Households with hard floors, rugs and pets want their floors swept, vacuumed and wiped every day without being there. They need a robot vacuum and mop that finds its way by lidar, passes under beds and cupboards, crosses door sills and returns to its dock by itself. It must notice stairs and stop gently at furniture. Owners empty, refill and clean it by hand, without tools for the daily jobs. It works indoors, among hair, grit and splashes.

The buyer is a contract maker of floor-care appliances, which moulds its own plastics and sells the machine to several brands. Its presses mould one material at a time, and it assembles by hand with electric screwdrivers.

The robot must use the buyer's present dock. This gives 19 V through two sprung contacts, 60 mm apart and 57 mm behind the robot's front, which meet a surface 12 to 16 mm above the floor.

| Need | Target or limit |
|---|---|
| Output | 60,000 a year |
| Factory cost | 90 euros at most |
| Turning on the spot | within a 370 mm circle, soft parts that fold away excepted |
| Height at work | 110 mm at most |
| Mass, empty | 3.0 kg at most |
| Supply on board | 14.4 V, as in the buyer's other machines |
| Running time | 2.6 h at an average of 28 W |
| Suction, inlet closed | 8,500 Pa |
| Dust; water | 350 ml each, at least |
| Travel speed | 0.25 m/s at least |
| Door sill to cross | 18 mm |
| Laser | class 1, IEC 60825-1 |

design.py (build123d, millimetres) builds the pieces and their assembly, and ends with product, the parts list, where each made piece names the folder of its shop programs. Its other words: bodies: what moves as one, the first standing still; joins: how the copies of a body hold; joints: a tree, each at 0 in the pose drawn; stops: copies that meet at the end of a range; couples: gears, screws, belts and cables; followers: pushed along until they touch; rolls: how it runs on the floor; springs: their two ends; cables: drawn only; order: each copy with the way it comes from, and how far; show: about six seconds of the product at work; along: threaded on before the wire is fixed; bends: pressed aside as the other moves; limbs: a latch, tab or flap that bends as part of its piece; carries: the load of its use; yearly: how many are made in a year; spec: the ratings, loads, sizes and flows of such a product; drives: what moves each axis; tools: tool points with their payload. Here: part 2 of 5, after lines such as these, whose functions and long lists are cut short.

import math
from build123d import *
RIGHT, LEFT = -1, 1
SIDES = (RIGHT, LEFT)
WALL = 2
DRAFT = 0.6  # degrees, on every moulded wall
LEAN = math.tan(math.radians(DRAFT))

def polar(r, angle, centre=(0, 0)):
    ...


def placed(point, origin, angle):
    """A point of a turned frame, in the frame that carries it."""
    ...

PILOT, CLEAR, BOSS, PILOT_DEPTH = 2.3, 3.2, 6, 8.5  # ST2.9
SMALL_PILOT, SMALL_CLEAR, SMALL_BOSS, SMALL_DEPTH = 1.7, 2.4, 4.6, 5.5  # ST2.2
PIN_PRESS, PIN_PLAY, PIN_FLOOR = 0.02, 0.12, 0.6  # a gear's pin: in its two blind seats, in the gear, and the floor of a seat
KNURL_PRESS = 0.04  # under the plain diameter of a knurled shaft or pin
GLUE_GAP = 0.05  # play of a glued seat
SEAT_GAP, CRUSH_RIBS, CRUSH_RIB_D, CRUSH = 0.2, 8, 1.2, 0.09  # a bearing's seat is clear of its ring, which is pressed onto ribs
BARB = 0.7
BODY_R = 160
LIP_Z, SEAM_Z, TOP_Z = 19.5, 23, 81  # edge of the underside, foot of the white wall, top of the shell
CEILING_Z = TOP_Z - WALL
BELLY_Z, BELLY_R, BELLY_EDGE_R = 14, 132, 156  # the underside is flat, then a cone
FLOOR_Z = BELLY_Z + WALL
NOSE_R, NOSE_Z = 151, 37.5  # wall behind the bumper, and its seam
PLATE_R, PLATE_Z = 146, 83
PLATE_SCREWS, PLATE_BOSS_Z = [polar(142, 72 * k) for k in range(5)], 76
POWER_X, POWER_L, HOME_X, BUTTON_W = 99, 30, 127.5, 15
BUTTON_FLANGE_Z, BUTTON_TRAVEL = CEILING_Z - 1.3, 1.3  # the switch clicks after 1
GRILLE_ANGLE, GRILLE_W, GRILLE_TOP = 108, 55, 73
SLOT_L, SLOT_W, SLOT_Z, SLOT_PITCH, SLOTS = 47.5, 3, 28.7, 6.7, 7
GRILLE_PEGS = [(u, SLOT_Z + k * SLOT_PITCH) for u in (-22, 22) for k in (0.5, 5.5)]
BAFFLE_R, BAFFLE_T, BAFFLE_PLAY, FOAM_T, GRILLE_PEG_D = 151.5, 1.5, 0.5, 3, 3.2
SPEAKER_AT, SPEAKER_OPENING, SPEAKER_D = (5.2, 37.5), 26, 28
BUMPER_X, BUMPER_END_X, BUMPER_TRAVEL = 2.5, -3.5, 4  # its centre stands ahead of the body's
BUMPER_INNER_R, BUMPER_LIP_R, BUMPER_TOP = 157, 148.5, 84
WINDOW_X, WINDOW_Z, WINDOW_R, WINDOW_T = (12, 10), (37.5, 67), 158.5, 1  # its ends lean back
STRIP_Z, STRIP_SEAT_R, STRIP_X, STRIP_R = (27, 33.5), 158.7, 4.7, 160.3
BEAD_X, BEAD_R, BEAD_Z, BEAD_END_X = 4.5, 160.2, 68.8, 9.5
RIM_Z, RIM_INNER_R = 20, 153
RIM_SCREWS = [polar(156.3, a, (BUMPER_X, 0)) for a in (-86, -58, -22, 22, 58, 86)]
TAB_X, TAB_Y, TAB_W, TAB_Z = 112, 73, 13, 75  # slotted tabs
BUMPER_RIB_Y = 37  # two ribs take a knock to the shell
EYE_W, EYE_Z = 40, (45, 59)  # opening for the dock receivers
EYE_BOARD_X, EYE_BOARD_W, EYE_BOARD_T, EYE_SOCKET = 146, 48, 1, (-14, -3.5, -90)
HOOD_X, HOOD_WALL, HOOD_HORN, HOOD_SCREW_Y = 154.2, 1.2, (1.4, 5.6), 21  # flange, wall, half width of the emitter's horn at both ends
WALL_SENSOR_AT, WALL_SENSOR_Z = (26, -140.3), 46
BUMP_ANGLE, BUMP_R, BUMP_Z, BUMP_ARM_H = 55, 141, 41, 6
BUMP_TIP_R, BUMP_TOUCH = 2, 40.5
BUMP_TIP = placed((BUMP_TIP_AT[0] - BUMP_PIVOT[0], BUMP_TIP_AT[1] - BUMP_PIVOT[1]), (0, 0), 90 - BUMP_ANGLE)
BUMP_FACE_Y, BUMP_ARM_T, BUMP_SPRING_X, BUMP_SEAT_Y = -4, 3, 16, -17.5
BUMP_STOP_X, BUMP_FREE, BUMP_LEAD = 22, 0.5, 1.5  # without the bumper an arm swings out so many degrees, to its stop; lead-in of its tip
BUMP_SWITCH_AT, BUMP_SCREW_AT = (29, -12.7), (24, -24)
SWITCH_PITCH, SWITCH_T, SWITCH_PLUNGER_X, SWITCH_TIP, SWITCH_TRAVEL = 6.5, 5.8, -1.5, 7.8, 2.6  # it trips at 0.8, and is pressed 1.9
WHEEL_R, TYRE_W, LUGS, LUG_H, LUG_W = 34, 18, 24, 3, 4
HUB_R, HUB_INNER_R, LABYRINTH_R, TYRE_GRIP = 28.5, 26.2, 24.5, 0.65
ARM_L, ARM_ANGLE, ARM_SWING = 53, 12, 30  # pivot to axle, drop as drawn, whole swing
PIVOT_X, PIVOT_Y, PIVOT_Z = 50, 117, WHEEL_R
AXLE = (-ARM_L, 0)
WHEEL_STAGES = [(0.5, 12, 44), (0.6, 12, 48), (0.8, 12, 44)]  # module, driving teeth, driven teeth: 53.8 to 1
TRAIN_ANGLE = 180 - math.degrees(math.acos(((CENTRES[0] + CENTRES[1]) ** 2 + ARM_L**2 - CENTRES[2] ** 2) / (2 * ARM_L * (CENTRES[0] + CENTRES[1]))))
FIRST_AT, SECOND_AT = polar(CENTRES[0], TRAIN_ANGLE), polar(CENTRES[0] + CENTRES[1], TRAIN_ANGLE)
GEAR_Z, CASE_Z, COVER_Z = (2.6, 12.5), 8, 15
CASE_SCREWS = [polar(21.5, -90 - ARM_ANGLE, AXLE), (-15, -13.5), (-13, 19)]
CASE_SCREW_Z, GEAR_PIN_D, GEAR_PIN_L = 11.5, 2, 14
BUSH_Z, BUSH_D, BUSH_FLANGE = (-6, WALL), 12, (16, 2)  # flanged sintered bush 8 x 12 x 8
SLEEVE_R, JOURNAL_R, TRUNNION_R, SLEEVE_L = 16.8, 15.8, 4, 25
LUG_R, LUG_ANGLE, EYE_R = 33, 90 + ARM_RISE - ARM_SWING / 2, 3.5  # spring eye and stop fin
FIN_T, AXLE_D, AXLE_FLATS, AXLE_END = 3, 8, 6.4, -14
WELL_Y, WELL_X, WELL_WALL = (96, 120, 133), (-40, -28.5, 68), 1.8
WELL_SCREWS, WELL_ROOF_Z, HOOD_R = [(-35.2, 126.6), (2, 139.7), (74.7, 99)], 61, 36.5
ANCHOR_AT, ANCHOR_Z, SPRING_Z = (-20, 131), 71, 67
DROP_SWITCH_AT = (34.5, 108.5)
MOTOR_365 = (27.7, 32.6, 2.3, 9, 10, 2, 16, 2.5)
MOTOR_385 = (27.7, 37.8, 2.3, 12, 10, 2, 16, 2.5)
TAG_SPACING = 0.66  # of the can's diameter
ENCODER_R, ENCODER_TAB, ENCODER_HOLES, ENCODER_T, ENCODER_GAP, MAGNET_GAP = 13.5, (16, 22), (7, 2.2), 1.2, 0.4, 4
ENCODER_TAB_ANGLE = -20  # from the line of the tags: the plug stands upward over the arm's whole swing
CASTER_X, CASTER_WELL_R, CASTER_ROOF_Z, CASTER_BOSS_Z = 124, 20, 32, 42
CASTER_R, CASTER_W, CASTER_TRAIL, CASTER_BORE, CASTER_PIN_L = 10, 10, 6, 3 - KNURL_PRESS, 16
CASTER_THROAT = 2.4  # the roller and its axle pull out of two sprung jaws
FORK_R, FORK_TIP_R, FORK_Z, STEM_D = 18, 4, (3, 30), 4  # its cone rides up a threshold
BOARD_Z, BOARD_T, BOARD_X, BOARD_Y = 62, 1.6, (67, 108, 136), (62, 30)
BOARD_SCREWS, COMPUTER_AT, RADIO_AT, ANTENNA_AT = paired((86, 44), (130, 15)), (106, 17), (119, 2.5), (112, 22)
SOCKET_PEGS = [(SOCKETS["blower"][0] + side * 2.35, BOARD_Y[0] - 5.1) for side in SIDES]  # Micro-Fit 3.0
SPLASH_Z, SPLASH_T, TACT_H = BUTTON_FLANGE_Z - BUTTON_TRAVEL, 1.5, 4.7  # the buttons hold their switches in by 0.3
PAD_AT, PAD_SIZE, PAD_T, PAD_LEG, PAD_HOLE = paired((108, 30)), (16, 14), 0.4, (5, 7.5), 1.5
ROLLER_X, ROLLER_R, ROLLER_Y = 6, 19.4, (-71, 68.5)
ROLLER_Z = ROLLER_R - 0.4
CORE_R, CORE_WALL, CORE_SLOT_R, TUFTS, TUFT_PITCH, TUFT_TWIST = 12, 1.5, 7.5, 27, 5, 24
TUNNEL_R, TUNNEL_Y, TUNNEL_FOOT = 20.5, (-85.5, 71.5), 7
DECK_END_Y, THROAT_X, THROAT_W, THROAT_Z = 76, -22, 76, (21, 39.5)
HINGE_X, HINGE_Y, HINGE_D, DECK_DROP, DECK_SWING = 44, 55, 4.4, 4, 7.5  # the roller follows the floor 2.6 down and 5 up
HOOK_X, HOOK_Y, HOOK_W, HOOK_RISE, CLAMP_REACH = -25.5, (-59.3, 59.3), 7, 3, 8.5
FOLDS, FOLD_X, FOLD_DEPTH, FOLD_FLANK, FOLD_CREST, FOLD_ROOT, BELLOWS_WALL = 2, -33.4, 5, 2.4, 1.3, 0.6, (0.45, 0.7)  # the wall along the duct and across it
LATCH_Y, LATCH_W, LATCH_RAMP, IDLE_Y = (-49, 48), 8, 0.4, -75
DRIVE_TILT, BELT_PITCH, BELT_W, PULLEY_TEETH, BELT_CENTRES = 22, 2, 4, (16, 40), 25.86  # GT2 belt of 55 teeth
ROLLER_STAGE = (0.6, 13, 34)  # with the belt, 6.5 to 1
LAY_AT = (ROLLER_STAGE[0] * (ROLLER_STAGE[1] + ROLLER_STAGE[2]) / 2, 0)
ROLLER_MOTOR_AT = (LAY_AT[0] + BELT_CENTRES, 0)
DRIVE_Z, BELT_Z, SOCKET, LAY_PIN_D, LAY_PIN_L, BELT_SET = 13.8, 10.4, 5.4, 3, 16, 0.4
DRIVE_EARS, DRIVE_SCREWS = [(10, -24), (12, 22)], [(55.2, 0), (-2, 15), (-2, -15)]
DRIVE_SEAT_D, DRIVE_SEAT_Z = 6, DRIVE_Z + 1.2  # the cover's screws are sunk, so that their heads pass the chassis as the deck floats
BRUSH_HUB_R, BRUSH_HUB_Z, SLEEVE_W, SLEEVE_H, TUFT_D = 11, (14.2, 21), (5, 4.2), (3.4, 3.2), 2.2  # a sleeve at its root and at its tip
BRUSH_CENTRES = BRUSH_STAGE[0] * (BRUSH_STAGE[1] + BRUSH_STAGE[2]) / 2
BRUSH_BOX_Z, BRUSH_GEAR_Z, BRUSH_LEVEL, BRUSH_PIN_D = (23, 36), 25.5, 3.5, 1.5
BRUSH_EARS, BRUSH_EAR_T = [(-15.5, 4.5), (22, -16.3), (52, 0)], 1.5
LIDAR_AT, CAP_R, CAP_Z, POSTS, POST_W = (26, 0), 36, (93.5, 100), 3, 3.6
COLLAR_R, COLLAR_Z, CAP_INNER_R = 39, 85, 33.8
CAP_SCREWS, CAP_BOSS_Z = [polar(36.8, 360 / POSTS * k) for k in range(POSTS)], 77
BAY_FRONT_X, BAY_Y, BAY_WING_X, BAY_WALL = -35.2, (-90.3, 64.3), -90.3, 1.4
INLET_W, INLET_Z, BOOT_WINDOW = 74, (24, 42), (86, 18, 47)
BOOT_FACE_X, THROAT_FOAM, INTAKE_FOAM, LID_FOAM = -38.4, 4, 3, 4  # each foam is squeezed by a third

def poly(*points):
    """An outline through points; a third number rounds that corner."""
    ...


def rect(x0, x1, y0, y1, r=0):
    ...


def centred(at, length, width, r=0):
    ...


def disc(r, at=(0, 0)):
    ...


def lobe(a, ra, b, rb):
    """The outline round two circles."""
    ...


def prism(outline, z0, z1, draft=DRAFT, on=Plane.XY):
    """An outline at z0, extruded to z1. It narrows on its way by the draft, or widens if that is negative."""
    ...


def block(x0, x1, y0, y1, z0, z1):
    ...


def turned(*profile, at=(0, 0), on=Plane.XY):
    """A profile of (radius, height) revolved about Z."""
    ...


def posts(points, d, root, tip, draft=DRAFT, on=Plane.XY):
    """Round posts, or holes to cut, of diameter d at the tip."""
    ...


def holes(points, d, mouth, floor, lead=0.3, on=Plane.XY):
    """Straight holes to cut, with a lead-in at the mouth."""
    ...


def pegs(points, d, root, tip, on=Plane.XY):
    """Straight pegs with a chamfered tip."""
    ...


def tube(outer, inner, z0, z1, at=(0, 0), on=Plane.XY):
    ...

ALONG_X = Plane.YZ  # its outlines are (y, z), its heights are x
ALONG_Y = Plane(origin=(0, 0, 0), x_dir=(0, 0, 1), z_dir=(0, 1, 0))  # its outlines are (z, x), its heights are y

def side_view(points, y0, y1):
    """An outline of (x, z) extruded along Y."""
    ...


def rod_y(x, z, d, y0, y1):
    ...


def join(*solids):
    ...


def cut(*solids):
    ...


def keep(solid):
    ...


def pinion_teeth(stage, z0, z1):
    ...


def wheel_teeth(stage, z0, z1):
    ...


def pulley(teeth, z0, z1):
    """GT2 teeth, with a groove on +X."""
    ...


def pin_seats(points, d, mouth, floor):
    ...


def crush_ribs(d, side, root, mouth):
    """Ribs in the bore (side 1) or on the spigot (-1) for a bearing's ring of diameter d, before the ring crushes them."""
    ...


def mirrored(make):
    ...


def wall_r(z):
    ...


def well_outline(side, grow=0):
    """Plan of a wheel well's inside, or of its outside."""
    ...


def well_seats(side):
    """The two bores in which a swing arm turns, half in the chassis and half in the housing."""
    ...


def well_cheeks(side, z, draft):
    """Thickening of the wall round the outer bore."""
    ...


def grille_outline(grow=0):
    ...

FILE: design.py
def make_top_plate():
    with BuildPart() as plate:
        join(turned((0, TOP_Z), (PLATE_R, TOP_Z), (PLATE_R, PLATE_Z - 0.6), (PLATE_R - 0.8, PLATE_Z), (0, PLATE_Z)))
        join(*posts(PLATE_SCREWS, SMALL_BOSS - 0.1, TOP_Z + 1, PLATE_BOSS_Z))
        cut(*holes(PLATE_SCREWS, SMALL_PILOT, PLATE_BOSS_Z, PLATE_BOSS_Z + 5.2))
        cut(prism(disc(COLLAR_R + 0.5, LIDAR_AT), TOP_Z, PLATE_Z, 0), prism(button_outline(POWER_L, 0.25, (POWER_X, 0)), TOP_Z, PLATE_Z, 0),
            prism(button_outline(BUTTON_W, 0.25, (HOME_X, 0)), TOP_Z, PLATE_Z, 0))
    return plate.part


def button_outline(length, grow=0, at=(0, 0)):
    r, half = BUTTON_W / 2 + grow, (length - BUTTON_W) / 2
    return lobe((at[0] - half, at[1]), r, (at[0] + half, at[1]), r) if half else disc(r, at)


def button(length):
    with BuildPart() as key:
        join(prism(button_outline(length), CEILING_Z, PLATE_Z + 0.3))
        fillet(key.edges().group_by(Axis.Z)[-1], 0.5)
        join(prism(button_outline(length, 1.5), BUTTON_FLANGE_Z, CEILING_Z, 0))
        cut(prism(button_outline(length, -1.5), BUTTON_FLANGE_Z, PLATE_Z - 1.2))
        join(*posts([(0, 0)], 3, PLATE_Z - 1, BOARD_Z + BOARD_T + TACT_H))  # stem
    return key.part


def make_power_button():
    return button(POWER_L)


def make_home_button():
    return button(BUTTON_W)


def make_grille():
    """X along it, Y up, Z outward from the robot's axis."""
    upright = Plane(origin=(0, 0, 0), x_dir=(1, 0, 0), z_dir=(0, 1, 0))

    def skin(outer, inner):
        return turned((wall_r(SEAM_Z) - inner, SEAM_Z), (wall_r(SEAM_Z) - outer, SEAM_Z), (wall_r(75) - outer, 75), (wall_r(75) - inner, 75), on=upright)

    with BuildPart() as grille:
        join(skin(0, WALL) & prism(grille_outline(), 140, 170, 0))
        for side in SIDES:  # flanges behind the shell's wall
            edge = side * GRILLE_W / 2
            join(skin(WALL + 0.2, WALL + 1.6) & block(edge - side * 2.5, edge + side * 3.5, SEAM_Z + 4, GRILLE_TOP - 5, 140, 170),
                 skin(1, WALL + 1) & block(edge - side * 2.5, edge + side * 2, SEAM_Z + 4, GRILLE_TOP - 5, 140, 170) & prism(grille_outline(), 140, 170, 0))
        join(*posts(GRILLE_PEGS, GRILLE_PEG_D, 157, BAFFLE_R - FOAM_T))
        cut(*[prism(lobe((-(SLOT_L - SLOT_W) / 2, z), SLOT_W / 2, ((SLOT_L - SLOT_W) / 2, z), SLOT_W / 2), 154, 170, 0) for z in (SLOT_Z + k * SLOT_PITCH for k in range(SLOTS))])
    return grille.part


def make_speaker_baffle():
    back = BAFFLE_R - BAFFLE_T
    with BuildPart() as baffle:
        join(prism(rect(-GRILLE_W / 2 + 1.5, GRILLE_W / 2 - 1.5, SEAM_Z - 1.2, GRILLE_TOP - 1, 2), back, BAFFLE_R, 0), tube(SPEAKER_D + 2.8, SPEAKER_D + 0.2, back - 2.5, back, SPEAKER_AT))
        # a close hole and a slot place it on the lower pegs; the upper ones have room
        close, (u, v) = GRILLE_PEG_D + 2 * GLUE_GAP, GRILLE_PEGS[2]
        cut(*holes([SPEAKER_AT], SPEAKER_OPENING, BAFFLE_R, back, 0), *holes(GRILLE_PEGS[:1], close, BAFFLE_R, back), *holes(GRILLE_PEGS[1::2], GRILLE_PEG_D + BAFFLE_PLAY, BAFFLE_R, back),
            prism(lobe((u - BAFFLE_PLAY / 2, v), close / 2, (u + BAFFLE_PLAY / 2, v), close / 2), back, BAFFLE_R, 0))
    return baffle.part


def make_exhaust_foam():
    with BuildPart() as foam:
        join(prism(rect(-GRILLE_W / 2 + 1.5, GRILLE_W / 2 - 1.5, SEAM_Z + 1, GRILLE_TOP - 2, 2), 0, FOAM_T, 0))
        cut(*holes(GRILLE_PEGS, GRILLE_PEG_D - 0.7, 0, FOAM_T, 0))
    return foam.part


def board_outline(grow=0):
    (back, corner, front), (wide, narrow) = BOARD_X, BOARD_Y
    half = [(back - grow, wide + grow), (corner + grow / 2, wide + grow), (front + grow, narrow + grow / 2)]
    return [*half, *[(x, -y) for x, y in half[::-1]]]


def make_main_board():
    with BuildPart() as board:
        join(prism(poly(*board_outline()), 0, BOARD_T, 0))
        cut(*holes(BOARD_SCREWS, CLEAR, 0, BOARD_T, 0), *holes(SOCKET_PEGS, 3, 0, BOARD_T, 0))
    return board.part


def make_splash_cover():
    seat, stems = BOARD_Z + BOARD_T, [(POWER_X, 0), (HOME_X, 0)]
    with BuildPart() as cover:
        join(prism(poly(*[(*p, 3) for p in board_outline(1.5)]), SPLASH_Z - 4, SPLASH_Z))
        cut(prism(poly(*[(*p, 1.5) for p in board_outline()]), SPLASH_Z - 4, SPLASH_Z - SPLASH_T))
        join(*posts(BOARD_SCREWS, 8.6, SPLASH_Z - 1, seat), *posts(stems, 6.4, SPLASH_Z - 1, SPLASH_Z + 2))  # collars keep spills off the stems
        cut(*posts(BOARD_SCREWS, 6, SPLASH_Z, seat + WALL), *holes(BOARD_SCREWS, CLEAR, seat, seat + WALL, 0), *holes(stems, 3.8, SPLASH_Z + 2, SPLASH_Z - SPLASH_T),
            prism(centred((LIDAR_AT[0] + CAP_SCREWS[0][0], 0), 10.4, 10.4, 1), SPLASH_Z - 5, SPLASH_Z + 1, -DRAFT))  # clears a cup of the lidar cap
    return cover.part


def make_charging_pad():
    (length, width), (leg_w, leg_h) = PAD_SIZE, PAD_LEG
    outer, inner = length / 2, length / 2 - PAD_T
    with BuildPart() as pad:
        join(prism(centred((0, 0), length - 4, width, 1), -PAD_T, 0, 0))
        join(side_view([(-outer, leg_h), (-outer, -PAD_T, 2 * PAD_T), (outer, -PAD_T, 2 * PAD_T), (outer, leg_h), (inner, leg_h), (inner, 0, PAD_T), (-inner, 0, PAD_T), (-inner, leg_h)], -leg_w / 2, leg_w / 2))
        cut(*holes([(0, leg_h - 2)], PAD_HOLE, -length, length, 0, ALONG_X))
    return pad.part


# Bumper

def window_x(z):
    """Where the window and the strip end."""
    (low, high), (x_low, x_high) = WINDOW_Z, WINDOW_X
    return x_low + (z - low) * (x_high - x_low) / (high - low)


def ahead_of_ends(gap=0):
    return side_view([(window_x(0) + gap, 0), (180, 0), (180, 90), (window_x(90) + gap, 90)], -180, 180)


def bumper_band(r, z0, z1, slope=0.5):
    """A band to cut from the bumper's front, r at its floor; its edges slope to let the slide out."""
    return turned((r, z0), (r + 5, z0 - 5 * slope), (r + 5, z1 + 5 * slope), (r, z1), at=(BUMPER_X, 0)) & ahead_of_ends()


def eye_opening(x0=150, x1=170):
    return prism(rect(-EYE_W / 2, EYE_W / 2, *EYE_Z, 2), x0, x1, 0, ALONG_X)


def wall_sensor_opening(y0=-150, y1=-170):
    return prism(centred((WALL_SENSOR_Z + 4, WALL_SENSOR_AT[0] - 2), 9, 18, 2), y0, y1, 0, ALONG_Y)


def bumper_inner_r(z):
    return BUMPER_INNER_R - (z - SEAM_Z) * LEAN


def bumper_half():
    half = [(BUMPER_END_X, BODY_R - 0.8), (BUMPER_END_X + 30, BODY_R + 9.2), (180, BODY_R + 9.2)]  # the ends are bevelled
    return prism(poly(*half, *[(x, -y) for x, y in half[::-1]]), SEAM_Z - 1, BUMPER_TOP + 1, 0.55)


def make_bumper():
    centre = (BUMPER_X, 0)
    with BuildPart() as bumper:
        join(turned((BUMPER_INNER_R, SEAM_Z), (BODY_R, SEAM_Z), (wall_r(78), 78, 6), (155, BUMPER_TOP + 0.6, 3), (BUMPER_LIP_R, TOP_Z + 1.5), (BUMPER_LIP_R, TOP_Z + 0.2),
                    (154, TOP_Z + 0.8, 2), (bumper_inner_r(77), 77, 4), at=centre))
        keep(bumper_half())
        # posts for the rim's screws, stop ribs, seats for the infrared hood, and the slotted tabs
        inside = turned((0, SEAM_Z), (BODY_R - 1, SEAM_Z), (BODY_R - 1.5, 78, 4), (154.5, TOP_Z + 2), (0, TOP_Z + 2), at=centre)
        join(*[post & inside for post in posts(RIM_SCREWS, SMALL_BOSS - 0.2, TOP_Z + 1.2, SEAM_Z, 0.55)])
        nose = turned((0, NOSE_Z), (NOSE_R, NOSE_Z), (NOSE_R - 0.4, 75), (NOSE_R - 0.5, BUMPER_TOP), (0, BUMPER_TOP), at=(BUMPER_TRAVEL, 0))
        join(*[(prism(centred((NOSE_R, s * BUMPER_RIB_Y), 20, 1.2), EYE_Z[0], TOP_Z + 1.8, -DRAFT) & inside) - nose for s in SIDES])
        for side in SIDES:
            edge, y = side * EYE_BOARD_W / 2, side * TAB_Y
            join(prism(rect(HOOD_X, HOOD_X + 4.2, edge - side * 2, edge + side * 1.6), EYE_Z[0], TOP_Z + 1.8, -DRAFT) & inside)
            strip = prism(rect(TAB_X - 6, 160, y - TAB_W / 2, y + TAB_W / 2), TAB_Z, TAB_Z + WALL, 0)
            web = turned((BUMPER_LIP_R - 0.2, TAB_Z), (BUMPER_LIP_R + 1.7, TAB_Z), (BUMPER_LIP_R + 1.8, TOP_Z + 1.2), (BUMPER_LIP_R - 0.1, TOP_Z + 1.2), at=centre)
            join(strip & prism(disc(BUMPER_LIP_R + 1, centre), 70, 80, 0), web & prism(rect(TAB_X, 160, y - TAB_W / 2 + 0.1, y + TAB_W / 2 - 0.1), TAB_Z, TOP_Z + 2, 0))
            cut(prism(lobe((TAB_X, y), 2.75, (TAB_X + BUMPER_TRAVEL, y), 2.75).moved(Pos(0.25, 0)), TAB_Z, TAB_Z + WALL, 0))
        cut(block(HOOD_X - 1, HOOD_X + HOOD_WALL, -EYE_BOARD_W / 2 - 0.1, EYE_BOARD_W / 2 + 0.1, EYE_Z[0] - 1, EYE_Z[1]))
        cut(bumper_band(WINDOW_R, *WINDOW_Z, 0.25), bumper_band(STRIP_SEAT_R, STRIP_Z[0] + 0.4, STRIP_Z[1] - 0.4), eye_opening(HOOD_X), wall_sensor_opening(),
            *holes(RIM_SCREWS, SMALL_PILOT, SEAM_Z, SEAM_Z + SMALL_DEPTH + 0.5))
        join(turned((BEAD_R - 4.4, WINDOW_Z[1] + 0.4), (BEAD_R - 1.6, WINDOW_Z[1] + 0.4), (BEAD_R + 0.4, BEAD_Z, 1.2), (BEAD_R - 2, BEAD_Z + 3.2), (BEAD_R - 4.4, BEAD_Z + 6.5), at=(BEAD_X, 0))
             - prism(disc(WINDOW_R, centre), 60, 80, 0) & block(BEAD_END_X, 170, -170, 170, 0, 90))
    return bumper.part


WINDOW_HALF = math.degrees(math.acos((min(WINDOW_X) - BUMPER_X) / WINDOW_R))


def make_bumper_window():
    low, high = WINDOW_Z
    with BuildPart() as window:
        with BuildSketch(Plane.XZ.rotated((0, 0, -WINDOW_HALF))):
            with Locations((WINDOW_R + WINDOW_T / 2, (low + high) / 2)):
                Rectangle(WINDOW_T, high - low)
        revolve(axis=Axis.Z, revolution_arc=2 * WINDOW_HALF)
        keep(ahead_of_ends(0.3 - BUMPER_X))
    return window.part


def make_bumper_strip():
    low, high = STRIP_Z
    with BuildPart() as strip:
        join(turned((150, low), (STRIP_R, low, 0.7), (STRIP_R, high, 0.7), (150, high), at=(STRIP_X, 0)))
        cut(turned((0, low - 1), (STRIP_SEAT_R + 2.8, low - 1), (STRIP_SEAT_R, low + 0.4), (STRIP_SEAT_R, high - 0.4), (STRIP_SEAT_R + 2.8, high + 1), (0, high + 1), at=(BUMPER_X, 0)))
        keep(ahead_of_ends(0.3))
    return strip.part

def make_bumper_rim():
    with BuildPart() as rim:
        join(turned((RIM_INNER_R, RIM_Z), (BODY_R - 2.2, RIM_Z), (BODY_R - 0.4, SEAM_Z - 1.2), (BODY_R - 0.4, SEAM_Z), (RIM_INNER_R, SEAM_Z), at=(BUMPER_X, 0)))
        keep(block(BUMPER_END_X, 170, -170, 170, 0, 90))
        cut(*holes(RIM_SCREWS, 4.6, RIM_Z, SEAM_Z - 1.3, 0), *holes(RIM_SCREWS, SMALL_CLEAR, SEAM_Z, RIM_Z, 0))
    return rim.part


def hood_horn(grow=0):
    """Plan of the emitter's horn, whose walls shade each receiver from the other's side."""
    half = [(EYE_BOARD_X, HOOD_HORN[0] + grow), (BUMPER_X + BODY_R, HOOD_HORN[1] + grow)]
    return poly(*half, *[(x, -y) for x, y in half[::-1]])


def hood_outline(inset=0):
    return rect(inset + 0.15 - EYE_W / 2, EYE_W / 2 - 0.15 - inset, EYE_Z[0] + 0.15 + inset, EYE_Z[1] - 0.15 - inset, max(1.9 - inset, 0.5))


def make_infrared_hood():
    back, front, (low, high) = EYE_BOARD_X + EYE_BOARD_T, BUMPER_X + BODY_R, EYE_Z
    bosses = [(s * HOOD_SCREW_Y, (low + high) / 2) for s in SIDES]
    with BuildPart() as hood:  # three black cells from the board to the window
        join(prism(hood_outline(), HOOD_X, back, on=ALONG_X), prism(hood_outline(), HOOD_X, front, on=ALONG_X),
             prism(rect(-EYE_BOARD_W / 2, EYE_BOARD_W / 2, low, high - 0.1), HOOD_X, HOOD_X + HOOD_WALL, 0, ALONG_X), *posts(bosses, SMALL_BOSS - 0.2, HOOD_X, back, on=ALONG_X))
        keep(prism(disc(WINDOW_R - GLUE_GAP, (BUMPER_X, 0)), low - 1, high + 1, 0))
        cut(prism(hood_outline(HOOD_WALL), back, front, on=ALONG_X) - prism(hood_horn(HOOD_WALL), low, high, 0),
            prism(hood_outline(HOOD_WALL), front, back, on=ALONG_X) & prism(hood_horn(), low, high, 0))
        cut(*holes(bosses, SMALL_PILOT, back, back + SMALL_DEPTH + 1, on=ALONG_X), prism(centred((EYE_SOCKET[0], low), 7.4, 5), back, back + 3.5, on=ALONG_X))  # notch for the plug
    return hood.part


def make_tab_sleeve():
    with BuildPart() as sleeve:
        join(turned((CLEAR / 2 - 0.1, 0), (2.5, 0), (2.5, WALL + 0.4), (4.5, WALL + 0.4), (4.5, WALL + 1.6), (CLEAR / 2 - 0.1, WALL + 1.6)))
    return sleeve.part


def switch_holes(at, angle=0):
    return [placed((s * SWITCH_PITCH / 2, 0), at, angle) for s in SIDES]


def make_bump_bracket_left():
    top, (x, y) = WALL + BUMP_ARM_H + 0.6, BUMP_SCREW_AT
    stop = placed((BUMP_STOP_X, BUMP_FACE_Y + BUMP_ARM_T), (0, 0), BUMP_FREE)[1]
    with BuildPart() as bracket:
        join(prism(poly((-5, 5, 3), (6, 5), (BUMP_STOP_X + 1, 2.4), (36, -3, 2), (36, -20, 2), (x + 4, y - 4.5, 2), (x - 5, y - 4.5, 2), (9, -21, 2), (-5, -5, 2)), 0, WALL, 0))
        join(*posts([(0, 0)], 6.4, WALL, top), *posts([(0, 0)], 9.5, WALL, WALL + 0.25, 0), *pegs(switch_holes(BUMP_SWITCH_AT), 2 - GLUE_GAP, WALL, WALL + 3.3),
             prism(rect(BUMP_SPRING_X - 4.4, BUMP_SPRING_X + 4.4, BUMP_SEAT_Y - 1.6, BUMP_SEAT_Y + 4), WALL, top), prism(rect(BUMP_STOP_X - 4, BUMP_STOP_X, stop, stop + 2), WALL, WALL + 3, 0))
        cut(prism(rect(BUMP_SPRING_X - 2.9, BUMP_SPRING_X + 2.9, BUMP_SEAT_Y, BUMP_SEAT_Y + 5), WALL, top, -DRAFT), *posts([(0, 0), BUMP_SCREW_AT], CLEAR, 0, top))
    return bracket.part


def make_bump_bracket_right():
    return mirrored(make_bump_bracket_left)


def make_bump_arm():
    half, knee, tip = BUMP_ARM_H / 2, (36.5, BUMP_FACE_Y + BUMP_ARM_T / 2), BUMP_TIP[1] + BUMP_TIP_R
    with BuildPart() as arm:
        join(prism(disc(5.2) + rect(0, knee[0], BUMP_FACE_Y, BUMP_FACE_Y + BUMP_ARM_T) + lobe(knee, BUMP_ARM_T / 2, BUMP_TIP, BUMP_TIP_R)
                   + centred((BUMP_SWITCH_AT[0] + SWITCH_PLUNGER_X, BUMP_FACE_Y), 4, 1.2), -half, half, 0))
        join(*pegs([(0, BUMP_SPRING_X)], 4, BUMP_FACE_Y + 1, BUMP_FACE_Y - 3, ALONG_Y))
        cut(*holes([(0, 0)], 6.75, -half, half))
        cut(*[prism(poly((tip - BUMP_LEAD, s * half), (tip + 1, s * half), (tip + 1, s * (half - BUMP_LEAD - 1))), knee[0], BUMP_TIP[0] + 5, 0, ALONG_X) for s in SIDES])  # the bumper comes down over these
    return arm.part


# Wheel modules

def case_outline(inset=0):
    return lobe((0, 0), 13.2 - inset, SECOND_AT, 17.4 - inset) + disc(20.8 - inset, AXLE)


def motor_screws(motor, at=(0, 0), angle=90):
    return [polar(s * motor[6] / 2, angle, at) for s in SIDES]


def motor_holes(motor, at=(0, 0), angle=90, z=0):
    """Holes in a wall that starts at z: the pilot for a motor's boss and two for its screws."""
    return [*holes([at], motor[4] + 0.1, z, z + WALL), *holes(motor_screws(motor, at, angle), motor[7] + 0.3, z, z + WALL, 0)]


def make_gear_case_right():
    pins, step, bush_seat = [FIRST_AT, SECOND_AT], WELL_Y[0] + 0.3 - PIVOT_Y, BUSH_Z[0] + BUSH_FLANGE[1]
    with BuildPart() as case:
        join(prism(case_outline(), CASE_Z, 1, -DRAFT), *posts(CASE_SCREWS, 6.8, 1, CASE_Z))
        cut(prism(case_outline(1.8), CASE_Z, WALL))
        join(prism(case_outline(-0.2) + disc(SLEEVE_R) + disc(LABYRINTH_R, AXLE) + [disc(3.6, p) for p in CASE_SCREWS[1:]], 0, WALL, 0))
        # sleeve round the motor, which is the inner journal; the fin for the stops; the seat of the bush
        join(turned((14.1, 0.5), (SLEEVE_R - 0.1, 0.5), (SLEEVE_R - 0.35, step), (JOURNAL_R, step), (JOURNAL_R - 0.05, -SLEEVE_L), (14.4, -SLEEVE_L)),
             prism(rect(15, LUG_R, -FIN_T / 2, FIN_T / 2).rotate(Axis.Z, LUG_ANGLE), 1, -13), tube(BUSH_FLANGE[0], BUSH_D - 1, bush_seat, 0.5, AXLE), tube(2 * LABYRINTH_R - 0.4, 2 * LABYRINTH_R - 3.6, -3, 0.5, AXLE),
             *posts(pins, 5, 1, GEAR_Z[0] - 0.15, 0))
        cut(*motor_holes(MOTOR_365, angle=TRAIN_ANGLE + 90), *holes([AXLE], BUSH_D - 0.08, bush_seat, WALL), *pin_seats(pins, GEAR_PIN_D, GEAR_Z[0] - 0.15, PIN_FLOOR),
            *holes(CASE_SCREWS, SMALL_PILOT, CASE_Z, 1))
    return case.part


def make_gear_case_left():
    return mirrored(make_gear_case_right)


def make_gear_cover_right():
    pins, eye, roof = [FIRST_AT, SECOND_AT], polar(LUG_R, LUG_ANGLE), COVER_Z - WALL
    pin_end = PIN_FLOOR + GEAR_PIN_L + 0.2
    shoulder, lug = WELL_Y[2] - 0.5 - PIVOT_Y, lobe(polar(6, LUG_ANGLE), 5.5, eye, EYE_R)
    with BuildPart() as cover:
        join(prism(case_outline(), CASE_Z, COVER_Z))
        fillet(cover.edges().group_by(Axis.Z)[-1], 3)
        join(*[turned((0, CASE_Z), (3.4, CASE_Z), (3.3, COVER_Z - 0.3, 0.5), (0, COVER_Z - 0.3), at=p) for p in CASE_SCREWS],
             prism(lug, roof + 0.5, CASE_Z + 1, 0) & prism(case_outline(0.02), CASE_Z, COVER_Z, 0))
        cut(prism(case_outline(1.8), CASE_Z, roof))
        # trunnion, spring lug, and the seats of the pins and the axle
        join(turned((0, roof + 0.5), (6, roof + 0.5), (6, shoulder), (TRUNNION_R, shoulder), (TRUNNION_R, shoulder + 3.6), (TRUNNION_R - 0.4, shoulder + 4), (0, shoulder + 4)),
             prism(lug, roof, COVER_Z - 0.05, 0), *posts([AXLE], 8.6, roof + 1, CASE_Z), *pegs(pins, 5, GEAR_Z[1] + 0.15, pin_end + PIN_FLOOR))
        cut(*holes([eye], 3, COVER_Z, roof, 0), *holes([AXLE], 5.2, CASE_Z, roof), *pin_seats(pins, GEAR_PIN_D, GEAR_Z[1] + 0.15, pin_end), *holes([(0, 0)], 4, shoulder + 4, COVER_Z, 0),
            *holes(CASE_SCREWS, SMALL_CLEAR, CASE_Z, COVER_Z, 0), *holes(CASE_SCREWS, 4.5, COVER_Z, CASE_SCREW_Z, 0))
    return cover.part


def make_gear_cover_left():
    return mirrored(make_gear_cover_right)


def make_wheel_pinion():
    with BuildPart() as pinion:
        join(pinion_teeth(WHEEL_STAGES[0], GEAR_Z[0], GEAR_Z[0] + 5))
        cut(*holes([(0, 0)], MOTOR_365[2] - KNURL_PRESS, GEAR_Z[0], GEAR_Z[0] + 5, 0.15))
    return pinion.part


def make_first_gear():
    low, high = GEAR_Z
    with BuildPart() as wheel:
        join(wheel_teeth(WHEEL_STAGES[0], low, low + 4), pinion_teeth(WHEEL_STAGES[1], low + 4, high))
        cut(tube(17, 6, low, low + 2), *holes([(0, 0)], GEAR_PIN_D + PIN_PLAY, low, high, 0.15))
    return wheel.part


def make_second_gear():
    low, high = GEAR_Z
    with BuildPart() as wheel:
        join(pinion_teeth(WHEEL_STAGES[2], low, CASE_Z), wheel_teeth(WHEEL_STAGES[1], CASE_Z, high))
        cut(tube(23, 6, high - 2.5, high), *holes([(0, 0)], GEAR_PIN_D + PIN_PLAY, low, high, 0.15))
    return wheel.part


def axle_flats(grow=0):
    return disc(AXLE_D / 2 - 0.2 + grow) & centred((0, 0), 20, AXLE_FLATS + 2 * grow)


def make_axle_gear():
    low, top = GEAR_Z[0], CASE_Z - 0.5
    with BuildPart() as wheel:
        join(wheel_teeth(WHEEL_STAGES[2], low, top))
        cut(tube(28.5, 9, top - 2.5, top))
        join(turned((0, -6.3), (AXLE_D / 2 - 0.14, -6.3), (AXLE_D / 2 - 0.06, WALL + 0.1), (7.5, WALL + 0.1), (7.5, low + 0.5), (0, low + 0.5)),
             prism(axle_flats(), -6, AXLE_END), *pegs([(0, 0)], 5, low + 1, GEAR_Z[1]))
        cut(*posts([(0, 0)], PILOT - 0.2, AXLE_END, AXLE_END + PILOT_DEPTH + 4), *posts([(0, 0)], 2, GEAR_Z[1], 0))
    return wheel.part


def make_wheel_hub():
    outer, inner, web = -1.4, -1 - TYRE_W, AXLE_END - WALL
    with BuildPart() as hub:
        join(turned((0, web), (HUB_INNER_R, web), (HUB_INNER_R, inner), (HUB_R, inner), (HUB_R - 0.2, outer), (HUB_INNER_R + 0.15, outer), (HUB_INNER_R, AXLE_END),
                    (6.1, AXLE_END), (6, -6.3), (0, -6.3)))
        for k in range(6):  # spokes, and the keys that drive the tyre
            join(prism(rect(5, HUB_INNER_R + 1, -0.7, 0.7).rotate(Axis.Z, 60 * k), AXLE_END - 1, -7), tyre_key(k))
        cut(prism(axle_flats(0.06), -6, AXLE_END), *holes([(0, 0)], CLEAR, web, AXLE_END, 0))
    return hub.part


def tyre_key(k):
    return prism(rect(HUB_R - 1, HUB_R + 1, -1.5, 1.5).rotate(Axis.Z, 60 * k), -1 - TYRE_W, -5)


def make_tyre():
    outer, inner, middle = -1, -1 - TYRE_W, -1 - TYRE_W / 2
    with BuildPart() as tyre:
        join(turned((HUB_R - TYRE_GRIP, inner), (WHEEL_R - LUG_H - 0.1, inner), (WHEEL_R - LUG_H, middle), (WHEEL_R - LUG_H - 0.1, outer), (HUB_R - TYRE_GRIP - 0.2, outer)))
        lug = disc(WHEEL_R) & poly((HUB_R + 1.5, -LUG_W / 2 - 0.5), (WHEEL_R + 1, -LUG_W / 2 + 0.1), (WHEEL_R + 1, LUG_W / 2 - 0.1), (HUB_R + 1.5, LUG_W / 2 + 0.5))
        join(*[prism(lug, middle, z).rotate(Axis.Z, 360 * k / LUGS) for k in range(LUGS) for z in (outer, inner)])
        cut(*[tyre_key(k) for k in range(6)])
    return tyre.part


def make_wheel_housing_left():
    axle_x, screws, roof = PIVOT_X - ARM_L, WELL_SCREWS, WELL_ROOF_Z
    swing = math.radians(ARM_SWING / 2)
    slot = (roof - PIVOT_Z) * math.tan(swing) + FIN_T / 2 / math.cos(swing)

    def hollow(grow, roof_z, foot):
        hood = rod_y(axle_x, PIVOT_Z, 2 * (HOOD_R + grow), 80, 140) & prism(rect(-60, 60, 80, WELL_Y[1] + grow - 0.1), foot, 80)
        return prism(well_outline(LEFT, grow), foot, 80) & (block(-60, 80, 80, 140, foot, roof_z) + hood)

    with BuildPart() as housing:
        join(hollow(WELL_WALL, roof, PIVOT_Z), well_cheeks(LEFT, PIVOT_Z + 7, DRAFT), *posts([ANCHOR_AT], BOSS, roof - 1, ANCHOR_Z),
             *pegs(switch_holes(DROP_SWITCH_AT, -90), 2 - GLUE_GAP, roof - 1, roof + 5))
        for (x, y), (dx, dy) in zip(screws, ((5, -5), (0, -5), (-5.5, 0))):
            join(prism(lobe((x, y), 3.4, (x + dx, y + dy), 3.5), PIVOT_Z, PIVOT_Z + WALL, 0))
        cut(hollow(0, roof - WALL, PIVOT_Z), *well_seats(LEFT), *holes(screws, CLEAR, PIVOT_Z, PIVOT_Z + WALL, 0), *holes([ANCHOR_AT], PILOT, ANCHOR_Z, ANCHOR_Z - PILOT_DEPTH - 1))
        cut(block(PIVOT_X - slot, PIVOT_X + slot, PIVOT_Y - 14, PIVOT_Y + 2, roof - WALL - 0.5, roof + 1),  # its ends stop the arm
            block(PIVOT_X - 12.5, PIVOT_X + 11.7, PIVOT_Y + COVER_Z - WALL - 0.6, PIVOT_Y + COVER_Z + 0.4, roof - WALL - 0.5, roof + 1))
    return housing.part


def make_wheel_housing_right():
    return mirrored(make_wheel_housing_left)


def make_encoder_board():
    (width, reach), tags = ENCODER_TAB, MOTOR_365[0] * TAG_SPACING / 2
    with BuildPart() as board:
        join(prism(disc(ENCODER_R) + Rot(0, 0, ENCODER_TAB_ANGLE) * rect(0, reach, -width / 2, width / 2), 0, ENCODER_T, 0))
        cut(*holes([(0, 0)], ENCODER_HOLES[0], 0, ENCODER_T, 0), *holes([(-tags, 0), (tags, 0)], ENCODER_HOLES[1], 0, ENCODER_T, 0))
    return board.part


def make_eye_board():
    with BuildPart() as board:
        join(prism(centred((0, 0), EYE_BOARD_W, EYE_Z[1] - EYE_Z[0]), 0, EYE_BOARD_T, 0))
        cut(*holes([(s * HOOD_SCREW_Y, 0) for s in SIDES], SMALL_CLEAR, 0, EYE_BOARD_T, 0))
    return board.part


# Caster

def caster_slot(grow, z0):
    half = CASTER_W / 2 + 0.4 + grow
    return prism(rect(-2 * FORK_R, CASTER_R - CASTER_TRAIL + 0.8 + grow, -half, half, 1 + grow), z0, 2 * CASTER_R + 1 + grow)


def caster_jaws(y0=-FORK_R, y1=FORK_R):
    """The axle's seat, open below through a throat with a lead-in."""
    half = [(CASTER_THROAT / 2, CASTER_R), (CASTER_THROAT / 2, CASTER_R - 1.1), (CASTER_THROAT / 2 + 2, CASTER_R - 7.5)]
    return rod_y(-CASTER_TRAIL, CASTER_R, CASTER_BORE, y0, y1) + side_view([(-CASTER_TRAIL + s * u, z) for s in SIDES for u, z in half[::s]], y0, y1)


def make_caster_fork():
    low, top = FORK_Z

    def dome(inset):
        return turned((0, low + inset), (FORK_TIP_R - inset / 3, low + inset), (FORK_R - 0.2 - inset, BELLY_Z + 1.3 + inset / 3, 3 - inset), (FORK_R - inset, top - 2), (0, top - 2))

    with BuildPart() as fork:
        join(dome(0))
        cut(dome(WALL) - caster_slot(1.8, low) - prism(centred((-CASTER_TRAIL, 0), 9.4, 2 * FORK_R), CASTER_R + 8, 0, -DRAFT))
        join(*posts([(0, 0)], 8, 2 * CASTER_R + 2, top))
        cut(caster_slot(0, low - 1), *holes([(0, 0)], STEM_D - KNURL_PRESS, top, 2 * CASTER_R + 2.5), caster_jaws(),
            *[prism(centred((-CASTER_TRAIL + s * 3.3, 0), 1.3, 2 * FORK_R), low, CASTER_R + 6) for s in SIDES])  # slits let the jaws spring
    return fork.part


def make_caster_roller():
    half = CASTER_W / 2
    with BuildPart() as roller:
        join(turned((1.6, -half), (3.4, -half), (3.5, -1), (CASTER_R - 2.6, -1), (CASTER_R - 2.5, -half), (CASTER_R - 0.8, -half, 0.8), (CASTER_R + 0.04, 0, 10), (CASTER_R - 0.8, half, 0.8),
                    (CASTER_R - 2.5, half), (CASTER_R - 2.6, 1), (3.5, 1), (3.4, half), (1.6, half)))
    return roller.part


STEM_Z, CLIP_Z, CLIP_GROOVE = (2 * CASTER_R + 3, CASTER_BOSS_Z + 3), CASTER_BOSS_Z + 0.2, (3.2, 0.65)  # DIN 6799


def stem_profile():
    (low, top), r, collar = STEM_Z, STEM_D / 2, FORK_Z[1]
    return [(0, low), (r - 0.3, low), (r, low + 0.5), (r, collar), (3.2, collar), (3.5, collar + 0.3), (3.5, CASTER_ROOF_Z - 0.3), (3.2, CASTER_ROOF_Z), (r, CASTER_ROOF_Z), (r, top - 0.5), (r - 0.3, top), (0, top)]


def make_caster_stem():
    with BuildPart() as stem:
        join(turned(*stem_profile()))
        cut(tube(STEM_D + 1, CLIP_GROOVE[0], CLIP_Z, CLIP_Z + CLIP_GROOVE[1]))
    return stem.part


# Brush deck, roller and their drive

def tunnel(r, y0, y1, foot, lean):
    """A round roof about the roller on walls that lean down to the foot."""
    x, z = ROLLER_X, ROLLER_Z
    roof = rod_y(x, z, 2 * r, y0 - 5, y1 + 5) & prism(rect(x - 40, x + 40, y0, y1), z, z + 40)
    return roof + prism(rect(x - r, x + r, y0, y1), z, foot, -DRAFT * lean)


def drive_place(point):
    """A point of the drive case's frame as (x, z)."""
    u, v = placed(point, (0, 0), DRIVE_TILT)
    return ROLLER_X + v, ROLLER_Z + u


def throat_bore(x0=THROAT_X - 1):
    return prism(rect(-THROAT_W / 2 + 0.4, THROAT_W / 2 - 0.4, THROAT_Z[0], THROAT_Z[1] - 0.2, 1), x0, ROLLER_X - TUNNEL_R + 0.5, on=ALONG_X)


def throat_outline(grow):
    half = THROAT_W / 2 + WALL + grow
    return rect(-half, half, ROLLER_Z - grow, THROAT_Z[1] + WALL + 0.2 + grow, 1)


def deck_ear_holes(y1=DECK_END_Y):
    return [rod_y(*drive_place(p), SMALL_PILOT, TUNNEL_Y[1] - 0.5, y1) for p in DRIVE_EARS]


def make_brush_deck():
    x, z, outer = ROLLER_X, ROLLER_Z, TUNNEL_R + WALL
    with BuildPart() as deck:
        join(tunnel(outer, TUNNEL_Y[0] - WALL, TUNNEL_Y[1] + WALL, TUNNEL_FOOT, -1), prism(rect(THROAT_X, x, -THROAT_W / 2 - WALL, THROAT_W / 2 + WALL), z, THROAT_Z[1] + WALL + 0.2))
        end = rect(x - outer - 0.3, x + outer + 5.8, TUNNEL_Y[1] + 0.3, DECK_END_Y + 1)  # carries the drive
        join(prism(end, z, z + outer + 0.3) - side_view([(x + 12, z + 30), (x + 35, z + 4), (x + 35, z + 30)], 60, 90) - block(-50, 50, DECK_END_Y, 90, 0, 50))
        join(prism(throat_outline(BARB), THROAT_X, THROAT_X + 0.8, 0, ALONG_X))  # a bead keeps the boot on
        for side in SIDES:  # hinge arms
            y = side * HINGE_Y
            join(block(x + TUNNEL_R + 1, HINGE_X, y - 1.8, y + 1.8, z - HINGE_D / 2 + 0.1, z + HINGE_D / 2 - 0.1), rod_y(HINGE_X, z, HINGE_D, y - side * 1.9, y + side * 6))
        join(*[block(HOOK_X, x - TUNNEL_R - 1, y - HOOK_W / 2, y + HOOK_W / 2, z + HOOK_RISE, z + HOOK_RISE + WALL) for y in HOOK_Y],
             *[block(x - outer - 0.4, x - TUNNEL_R - 1, y - HOOK_W / 2, y + HOOK_W / 2, z, z + HOOK_RISE) for y in HOOK_Y],
             *[block(x - outer - 0.9, x + outer + 0.9, y - LATCH_W / 2 - 0.5, y + LATCH_W / 2 + 0.5, z, z + WALL) for y in LATCH_Y])
        cut(tunnel(TUNNEL_R, *TUNNEL_Y, TUNNEL_FOOT, 1), prism(rect(x - TUNNEL_R + 0.02, x, -THROAT_W / 2, THROAT_W / 2), z, THROAT_Z[1] + 0.1), throat_bore(),
            rod_y(x, z, 23.6, TUNNEL_Y[1] - 1, DECK_END_Y + 1), prism(rect(x - 11.8, x + 11.8, TUNNEL_Y[1] - 1, DECK_END_Y + 1), z, 0, -DRAFT), *deck_ear_holes())
    return deck.part


def make_deck_clamp():
    with BuildPart() as clamp:
        join(prism(rect(-3.2, CLAMP_REACH, -3.5, 3.5, 1.5), 0, WALL, 0))
        cut(*holes([(0, 0)], CLEAR - 0.2, 0, WALL, 0))
    return clamp.part


GUARD_Z, GUARD_MOUTH = TUNNEL_FOOT - WALL, 16
GUARD_LUG, GUARD_LUG_H, GUARD_LUG_LEAD, GUARD_LUG_PLAY = 2.4, 3, 1, 0.1
SQUEEGEE_X, SQUEEGEE_T = ROLLER_X - GUARD_MOUTH - 2.5, 1


def latch_windows(top):
    """Windows under the guard's barbs."""
    edge = TUNNEL_R + WALL + 1.05
    return [prism(rect(ROLLER_X + s * (edge - 2.4), ROLLER_X + s * (edge + 0.2), y - LATCH_W / 2 - 0.2, y + LATCH_W / 2 + 0.2), GUARD_Z - 1, top, 0) for s in SIDES for y in LATCH_Y]


def make_brush_guard():
    x, edge, ledge = ROLLER_X, TUNNEL_R + WALL + 1.05, ROLLER_Z + WALL - 0.07
    with BuildPart() as guard:
        join(prism(rect(x - edge - 1.6, x + edge + 1.6, TUNNEL_Y[0] - WALL, TUNNEL_Y[1] + WALL, 2), GUARD_Z, TUNNEL_FOOT, 0))
        chamfer(guard.edges().group_by(Axis.Z)[0], 0.9)
        cut(prism(rect(x - GUARD_MOUTH, x + GUARD_MOUTH, ROLLER_Y[0] - 2.4, ROLLER_Y[1] + 2.4, 2), GUARD_Z, TUNNEL_FOOT, 0), *latch_windows(TUNNEL_FOOT))
        lip = [(x + edge + 0.7, GUARD_Z), (x + edge + 4.9, GUARD_Z + 5), (x + edge + 3.7, GUARD_Z + 6), (x + edge + 0.4, TUNNEL_FOOT - 0.1)]  # lifts the deck over an edge, and is the grip
        join(side_view(lip, *LATCH_Y) & prism(rect(x, x + 40, LATCH_Y[0] + LATCH_W, LATCH_Y[1] - LATCH_W), GUARD_Z, FLOOR_Z))
        for s in SIDES:  # latches; their barbs hold at 60 degrees, and a pull on the lip rolls them open
            arm = [(edge + 0.2, TUNNEL_FOOT - 0.5), (edge + 1.55, TUNNEL_FOOT - 0.5), (edge + 1.25, ledge + 3.3), (edge + 0.2, ledge + 3.3),
                   (edge - BARB, ledge + LATCH_RAMP + 0.4), (edge - BARB, ledge + LATCH_RAMP), (edge, ledge)]
            for y in LATCH_Y:
                join(side_view([(x + s * u, v) for u, v in arm], y - LATCH_W, y + LATCH_W) & prism(rect(-40, 60, y - LATCH_W / 2, y + LATCH_W / 2), GUARD_Z, 30))
        # lugs stand in the corners of the tunnel, and take a push along the floor off the latches
        face, tip = TUNNEL_R - GUARD_LUG_PLAY, TUNNEL_FOOT + GUARD_LUG_H
        for y in (TUNNEL_Y[0] + GUARD_LUG, TUNNEL_Y[1] - GUARD_LUG):
            for s in SIDES:
                lug = prism(centred((x + s * (face - GUARD_LUG / 2), y), GUARD_LUG, GUARD_LUG), TUNNEL_FOOT, tip)
                join(lug.chamfer(GUARD_LUG_LEAD, None, [lug.edges().group_by(Axis.Z)[-1].sort_by(Axis.X)[0 if s < 0 else -1]]))
        join(prism(centred((x, IDLE_Y - 3.1), 24, 1.6), TUNNEL_FOOT - 1, TUNNEL_FOOT + 5))  # keeps the roller in its socket
        cut(prism(rect(SQUEEGEE_X - SQUEEGEE_T / 2, SQUEEGEE_X + SQUEEGEE_T / 2, ROLLER_Y[0] + 2, ROLLER_Y[1] - 2), GUARD_Z, TUNNEL_FOOT - 0.7, 0))
    return guard.part


def make_squeegee():
    with BuildPart() as blade:
        join(prism(rect(ROLLER_Y[0] + 2.2, ROLLER_Y[1] - 2.2, -0.5, TUNNEL_FOOT - 0.7), 0, SQUEEGEE_T, 0))
    return blade.part


def boot_sections(inner):
    """Outlines of the bellows from the flange to the cuff, outside or inside."""
    width, low, high = BOOT_WINDOW
    window, cuff = Vector(width / 2, low, high), Vector(THROAT_W / 2 + WALL + 0.3, ROLLER_Z - 0.3, THROAT_Z[1] + WALL + 0.5)
    rows, x = [(BOOT_FACE_X, 0, 0, 0)], FOLD_X  # place, way gone from window to cuff, depth, flank that rises or falls
    for k in range(FOLDS):
        start, middle, end = (k / FOLDS, (k + 0.5) / FOLDS, (k + 1) / FOLDS)
        rows += [(x, start, 0, 1), (x + FOLD_FLANK, middle, FOLD_DEPTH, 1), (x + FOLD_FLANK + FOLD_CREST, middle, FOLD_DEPTH, -1), (x + 2 * FOLD_FLANK + FOLD_CREST, end, 0, -1)]
        x += 2 * FOLD_FLANK + FOLD_CREST + FOLD_ROOT
    rows.append((ROLLER_X - TUNNEL_R - WALL - 0.9, 1, 0, 0))
    along, across = BELLOWS_WALL if inner else (0, 0)
    sections = []
    for x, share, depth, flank in rows:
        (half, bottom, top), out = window + (cuff - window) * share, depth - across
        sections.append(ALONG_X.offset(x + flank * along).location * rect(-half - out, half + out, bottom - out, top + out, 3 - 1.7 * share + out).outer_wire())
    return sections


def boot_flange():
    width, low, high = BOOT_WINDOW
    return rect(-width / 2 - 3, width / 2 + 3, low - 1.3, high + 3, 4)


def make_throat_boot():
    with BuildPart() as boot:  # soft silicone, 30 Shore A; its flange and first fold hold it in the wall
        join(Solid.make_loft(boot_sections(False), True), prism(boot_flange(), BOOT_FACE_X, BAY_FRONT_X - 1.2, 0, ALONG_X))
        cut(Solid.make_loft(boot_sections(True), True))
    return boot.part


def make_throat_gasket():
    width, low, high = BOOT_WINDOW
    with BuildPart() as gasket:
        join(prism(boot_flange(), 0, THROAT_FOAM, 0))
        cut(prism(rect(-width / 2 + 1.5, width / 2 - 1.5, low + 3, high - 1.5, 2), 0, THROAT_FOAM, 0))
    return gasket.part


def drive_outline(inset=0):
    return lobe((0, 0), 13 - inset, LAY_AT, 16.2 - inset) + lobe(LAY_AT, 16.2 - inset, ROLLER_MOTOR_AT, 13.2 - inset)


def make_drive_case():
    with BuildPart() as case:
        join(prism(drive_outline(), DRIVE_Z, 0, -DRAFT), *posts(DRIVE_SCREWS, SMALL_BOSS + 0.4, 0, DRIVE_Z), *[prism(lobe(p, 3.2, (LAY_AT[0], p[1] / 2), 5), 0, WALL, 0) for p in DRIVE_EARS])
        cut(prism(drive_outline(1.6), DRIVE_Z, WALL))
        join(tube(23, 15, -4, 0.5), *posts([LAY_AT], 6, 1, WALL + 0.45, 0))
        slots = [(ROLLER_MOTOR_AT, MOTOR_385[4] + 0.1), *[(p, MOTOR_385[7] + 0.3) for p in motor_screws(MOTOR_385, ROLLER_MOTOR_AT)]]  # the motor slides to set the belt
        cut(*[prism(lobe((x - BELT_SET, y), d / 2, (x + BELT_SET, y), d / 2), 0, WALL, 0) for (x, y), d in slots])
        cut(*holes([(0, 0)], 19 + SEAT_GAP, WALL, -3), *holes([(0, 0)], 16, -4, 0, 0), *pin_seats([LAY_AT], LAY_PIN_D, WALL + 0.45, PIN_FLOOR),  # 6800 seat
            *holes(DRIVE_EARS, SMALL_CLEAR, 0, WALL, 0), *posts(DRIVE_SCREWS, SMALL_PILOT - 0.2, DRIVE_Z, WALL))
        join(*crush_ribs(19, 1, -3.5, WALL - 0.3))
    return case.part


def make_drive_cover():
    pin_end = PIN_FLOOR + LAY_PIN_L + 0.2
    with BuildPart() as cover:
        join(prism(drive_outline() + [disc(2.6, p) for p in DRIVE_SCREWS], DRIVE_Z, DRIVE_Z + WALL, 0), *pegs([LAY_AT], 6, DRIVE_Z + 1, pin_end + PIN_FLOOR))
        cut(*pin_seats([LAY_AT], LAY_PIN_D, DRIVE_Z, pin_end), *holes(DRIVE_SCREWS, SMALL_CLEAR, DRIVE_Z, DRIVE_Z + WALL, 0))
        cut(*posts(DRIVE_SCREWS, DRIVE_SEAT_D, DRIVE_Z + WALL, DRIVE_SEAT_Z))
    return cover.part


def make_motor_pulley():
    low, top = BELT_Z - BELT_W / 2 - 0.3, BELT_Z + BELT_W / 2 + 0.3
    with BuildPart() as wheel:
        join(pulley(PULLEY_TEETH[0], low, top), tube(12.4, 2, low - 1, low), *posts([(0, 0)], 6, low - 0.5, WALL + 2.4, 0))
        cut(*holes([(0, 0)], MOTOR_385[2] - KNURL_PRESS, WALL + 2.4, top, 0.15))
    return wheel.part


def make_lay_pulley():
    low, top = BELT_Z - BELT_W / 2 - 0.3, BELT_Z + BELT_W / 2 + 0.3
    with BuildPart() as wheel:
        join(pinion_teeth(ROLLER_STAGE, WALL + 0.6, low), pulley(PULLEY_TEETH[1], low, top), tube(27.4, 2, top, top + 0.9))
        cut(tube(20, 7, low + 2, top + 1), *holes([(0, 0)], LAY_PIN_D + PIN_PLAY, WALL + 0.6, top + 1, 0.15))
    return wheel.part


def make_socket_gear():
    low, top, seat = WALL + 0.6, BELT_Z - BELT_W / 2 - 0.9, (10 - SEAT_GAP) / 2  # 6800 seat
    with BuildPart() as wheel:
        join(wheel_teeth(ROLLER_STAGE, low, top), turned((0, -4), (seat - 0.3, -4), (seat, -3.5), (seat, WALL), (6.2, WALL), (6.2, low + 0.5), (0, low + 0.5)))
        join(*[land & prism(disc((10 + CRUSH) / 2), -4, low, 0) for land in crush_ribs(10.2, -1, low, -3.3)])  # flat-topped, as they carry the gear's load
        cut(prism(centred((0, 0), SOCKET, SOCKET), -4, 1.5), *holes([(0, 0)], 4.5, top, 3.5, 0), tube(15.5, 8.5, top - 2.5, top))
    return wheel.part


def core_slot(grow=0):
    """One T-slot of the roller's core, on +X."""
    r = CORE_SLOT_R
    return poly((r - grow, -2 - grow), (r + 2.4 + grow, -2 - grow), (r + 2.4 + grow, -1 - grow), (CORE_R + 1, -1 - grow), (CORE_R + 1, 1 + grow), (r + 2.4 + grow, 1 + grow), (r + 2.4 + grow, 2 + grow), (r - grow, 2 + grow))


def core_section():
    hollow = disc(CORE_R - CORE_WALL) - [rect(CORE_SLOT_R - CORE_WALL, CORE_R, -2 - CORE_WALL, 2 + CORE_WALL).rotate(Axis.Z, 90 * k) for k in range(4)]
    hollow = hollow.face().fillet_2d(0.6, hollow.vertices())
    return disc(CORE_R) - [core_slot().rotate(Axis.Z, 90 * k) for k in range(4)] - hollow


def make_roller_core():
    with BuildPart() as core:
        join(prism(core_section(), *ROLLER_Y, 0))
    return core.part


def blade_section():
    r = CORE_SLOT_R + 0.1
    half = [(r, 1.9), (r + 2.2, 1.9), (r + 2.2, 0.9), (CORE_R + 0.5, 0.9), (ROLLER_R, 0.5)]
    return [*half, *[(u, -v) for u, v in half[::-1]]]


def make_roller_blade():
    with BuildPart() as blade:
        join(prism(poly(*blade_section()), ROLLER_Y[0] + 0.1, ROLLER_Y[1] - 0.1, 0))
    return blade.part


def make_bristle_strip():
    foot = blade_section()
    with BuildPart() as strip:
        join(prism(poly(*foot[:3], (CORE_R + 1, 0.9), (CORE_R + 1, -0.9), *foot[-3:]), ROLLER_Y[0] + 0.1, ROLLER_Y[1] - 0.1, 0))
        tufts = []
        for k in range(TUFTS):  # the tufts lean to a chevron
            off = k - (TUFTS - 1) / 2
            root, tip = Vector(CORE_R + 0.7, 0), Vector(*polar(ROLLER_R + 1, TUFT_TWIST * (abs(off) / (TUFTS - 1) * 2 - 0.5) * 1.4))
            tufts.append(Solid.make_cone(0.7, 1.2, (tip - root).length, Plane(origin=root + (0, 0, sum(ROLLER_Y) / 2 + off * TUFT_PITCH), z_dir=tip - root)))
        join(*tufts)
        keep(prism(disc(ROLLER_R), *ROLLER_Y, 0))  # trimmed round
    return strip.part


def roller_end():
    """A flange against hair on z = 0, with a hollow square plug below it, which is cemented into the core."""
    side = 2 * (CORE_SLOT_R - CORE_WALL) - 0.1
    join(tube(2 * CORE_R + 3, 2, 0, WALL), prism(centred((0, 0), side, side, 1), 0, -8))
    cut(prism(centred((0, 0), side - 3.6, side - 3.6, 1), -8, 0))


def make_roller_drive_end():
    with BuildPart() as end:
        roller_end()
        join(prism(centred((0, 0), SOCKET - 0.2, SOCKET - 0.2), 0, DECK_END_Y - ROLLER_Y[1]))
        cut(*posts([(0, 0)], 2.2, 0, DECK_END_Y - ROLLER_Y[1] - 1.5))
    return end.part


def make_roller_idle_end():
    with BuildPart() as end:
        roller_end()
        join(*posts([(0, 0)], 5.5, 0.5, -6), *posts([(0, 0)], 5.5, 1, ROLLER_Y[0] - IDLE_Y - 0.4), *posts([(0, 0)], 4.3, 1, ROLLER_Y[0] - IDLE_Y))
        cut(*holes([(0, 0)], 3 - KNURL_PRESS, ROLLER_Y[0] - IDLE_Y, -6, 0.15))
    return end.part


def make_idle_block():
    r, foot = TUNNEL_R - 0.2, TUNNEL_FOOT - ROLLER_Z
    with BuildPart() as plate:
        join(prism((disc(r) & rect(-r, r, 0, r)) + rect(-r, r, foot, 0), 0, WALL, 0), *posts([(0, 0)], 10.4, 1, 4.5))
        cut(*holes([(0, 0)], 7 + SEAT_GAP, 0, 3), *holes([(0, 0)], 5.8, 4.5, 2, 0))  # 683 seat
        join(*crush_ribs(7, 1, 3.5, 0.3))
    return plate.part


# Side brush

def brush_box_outline(inset=0):
    return lobe((0, 0), 11.3 - inset, (3 * BRUSH_CENTRES, 0), 12.8 - inset)


def brush_ears():
    return [lobe(p, 3.3, (min(max(p[0], 0), 3 * BRUSH_CENTRES), 0), 6) for p in BRUSH_EARS]


BRUSH_PINS = [(BRUSH_CENTRES, 0), (2 * BRUSH_CENTRES, 0)]

def make_brush_case():
    low, top = BRUSH_BOX_Z
    with BuildPart() as case:
        join(prism(brush_box_outline(), top, low), *[prism(ear, top - BRUSH_EAR_T, top, 0) for ear in brush_ears()], *posts([(0, 0)], 10.6, low + 1, BRUSH_HUB_Z[1] + 1.4))
        cut(prism(brush_box_outline(1.7), top, low + WALL))
        join(*posts([(0, 0)], 10.6, low + 1, BRUSH_GEAR_Z - 0.15, 0), *posts(BRUSH_PINS[:1], 4, low + 1, BRUSH_GEAR_Z - 0.15, 0), *posts(BRUSH_PINS[1:], 3.4, low + 1, BRUSH_GEAR_Z + BRUSH_LEVEL - 0.15))
        cut(*holes([(0, 0)], 7.2, BRUSH_GEAR_Z - 0.15, BRUSH_HUB_Z[1]), *holes(BRUSH_PINS, BRUSH_PIN_D - PIN_PRESS, top, low + 1, 0), *holes(BRUSH_EARS, CLEAR, top, top - BRUSH_EAR_T, 0))
    return case.part
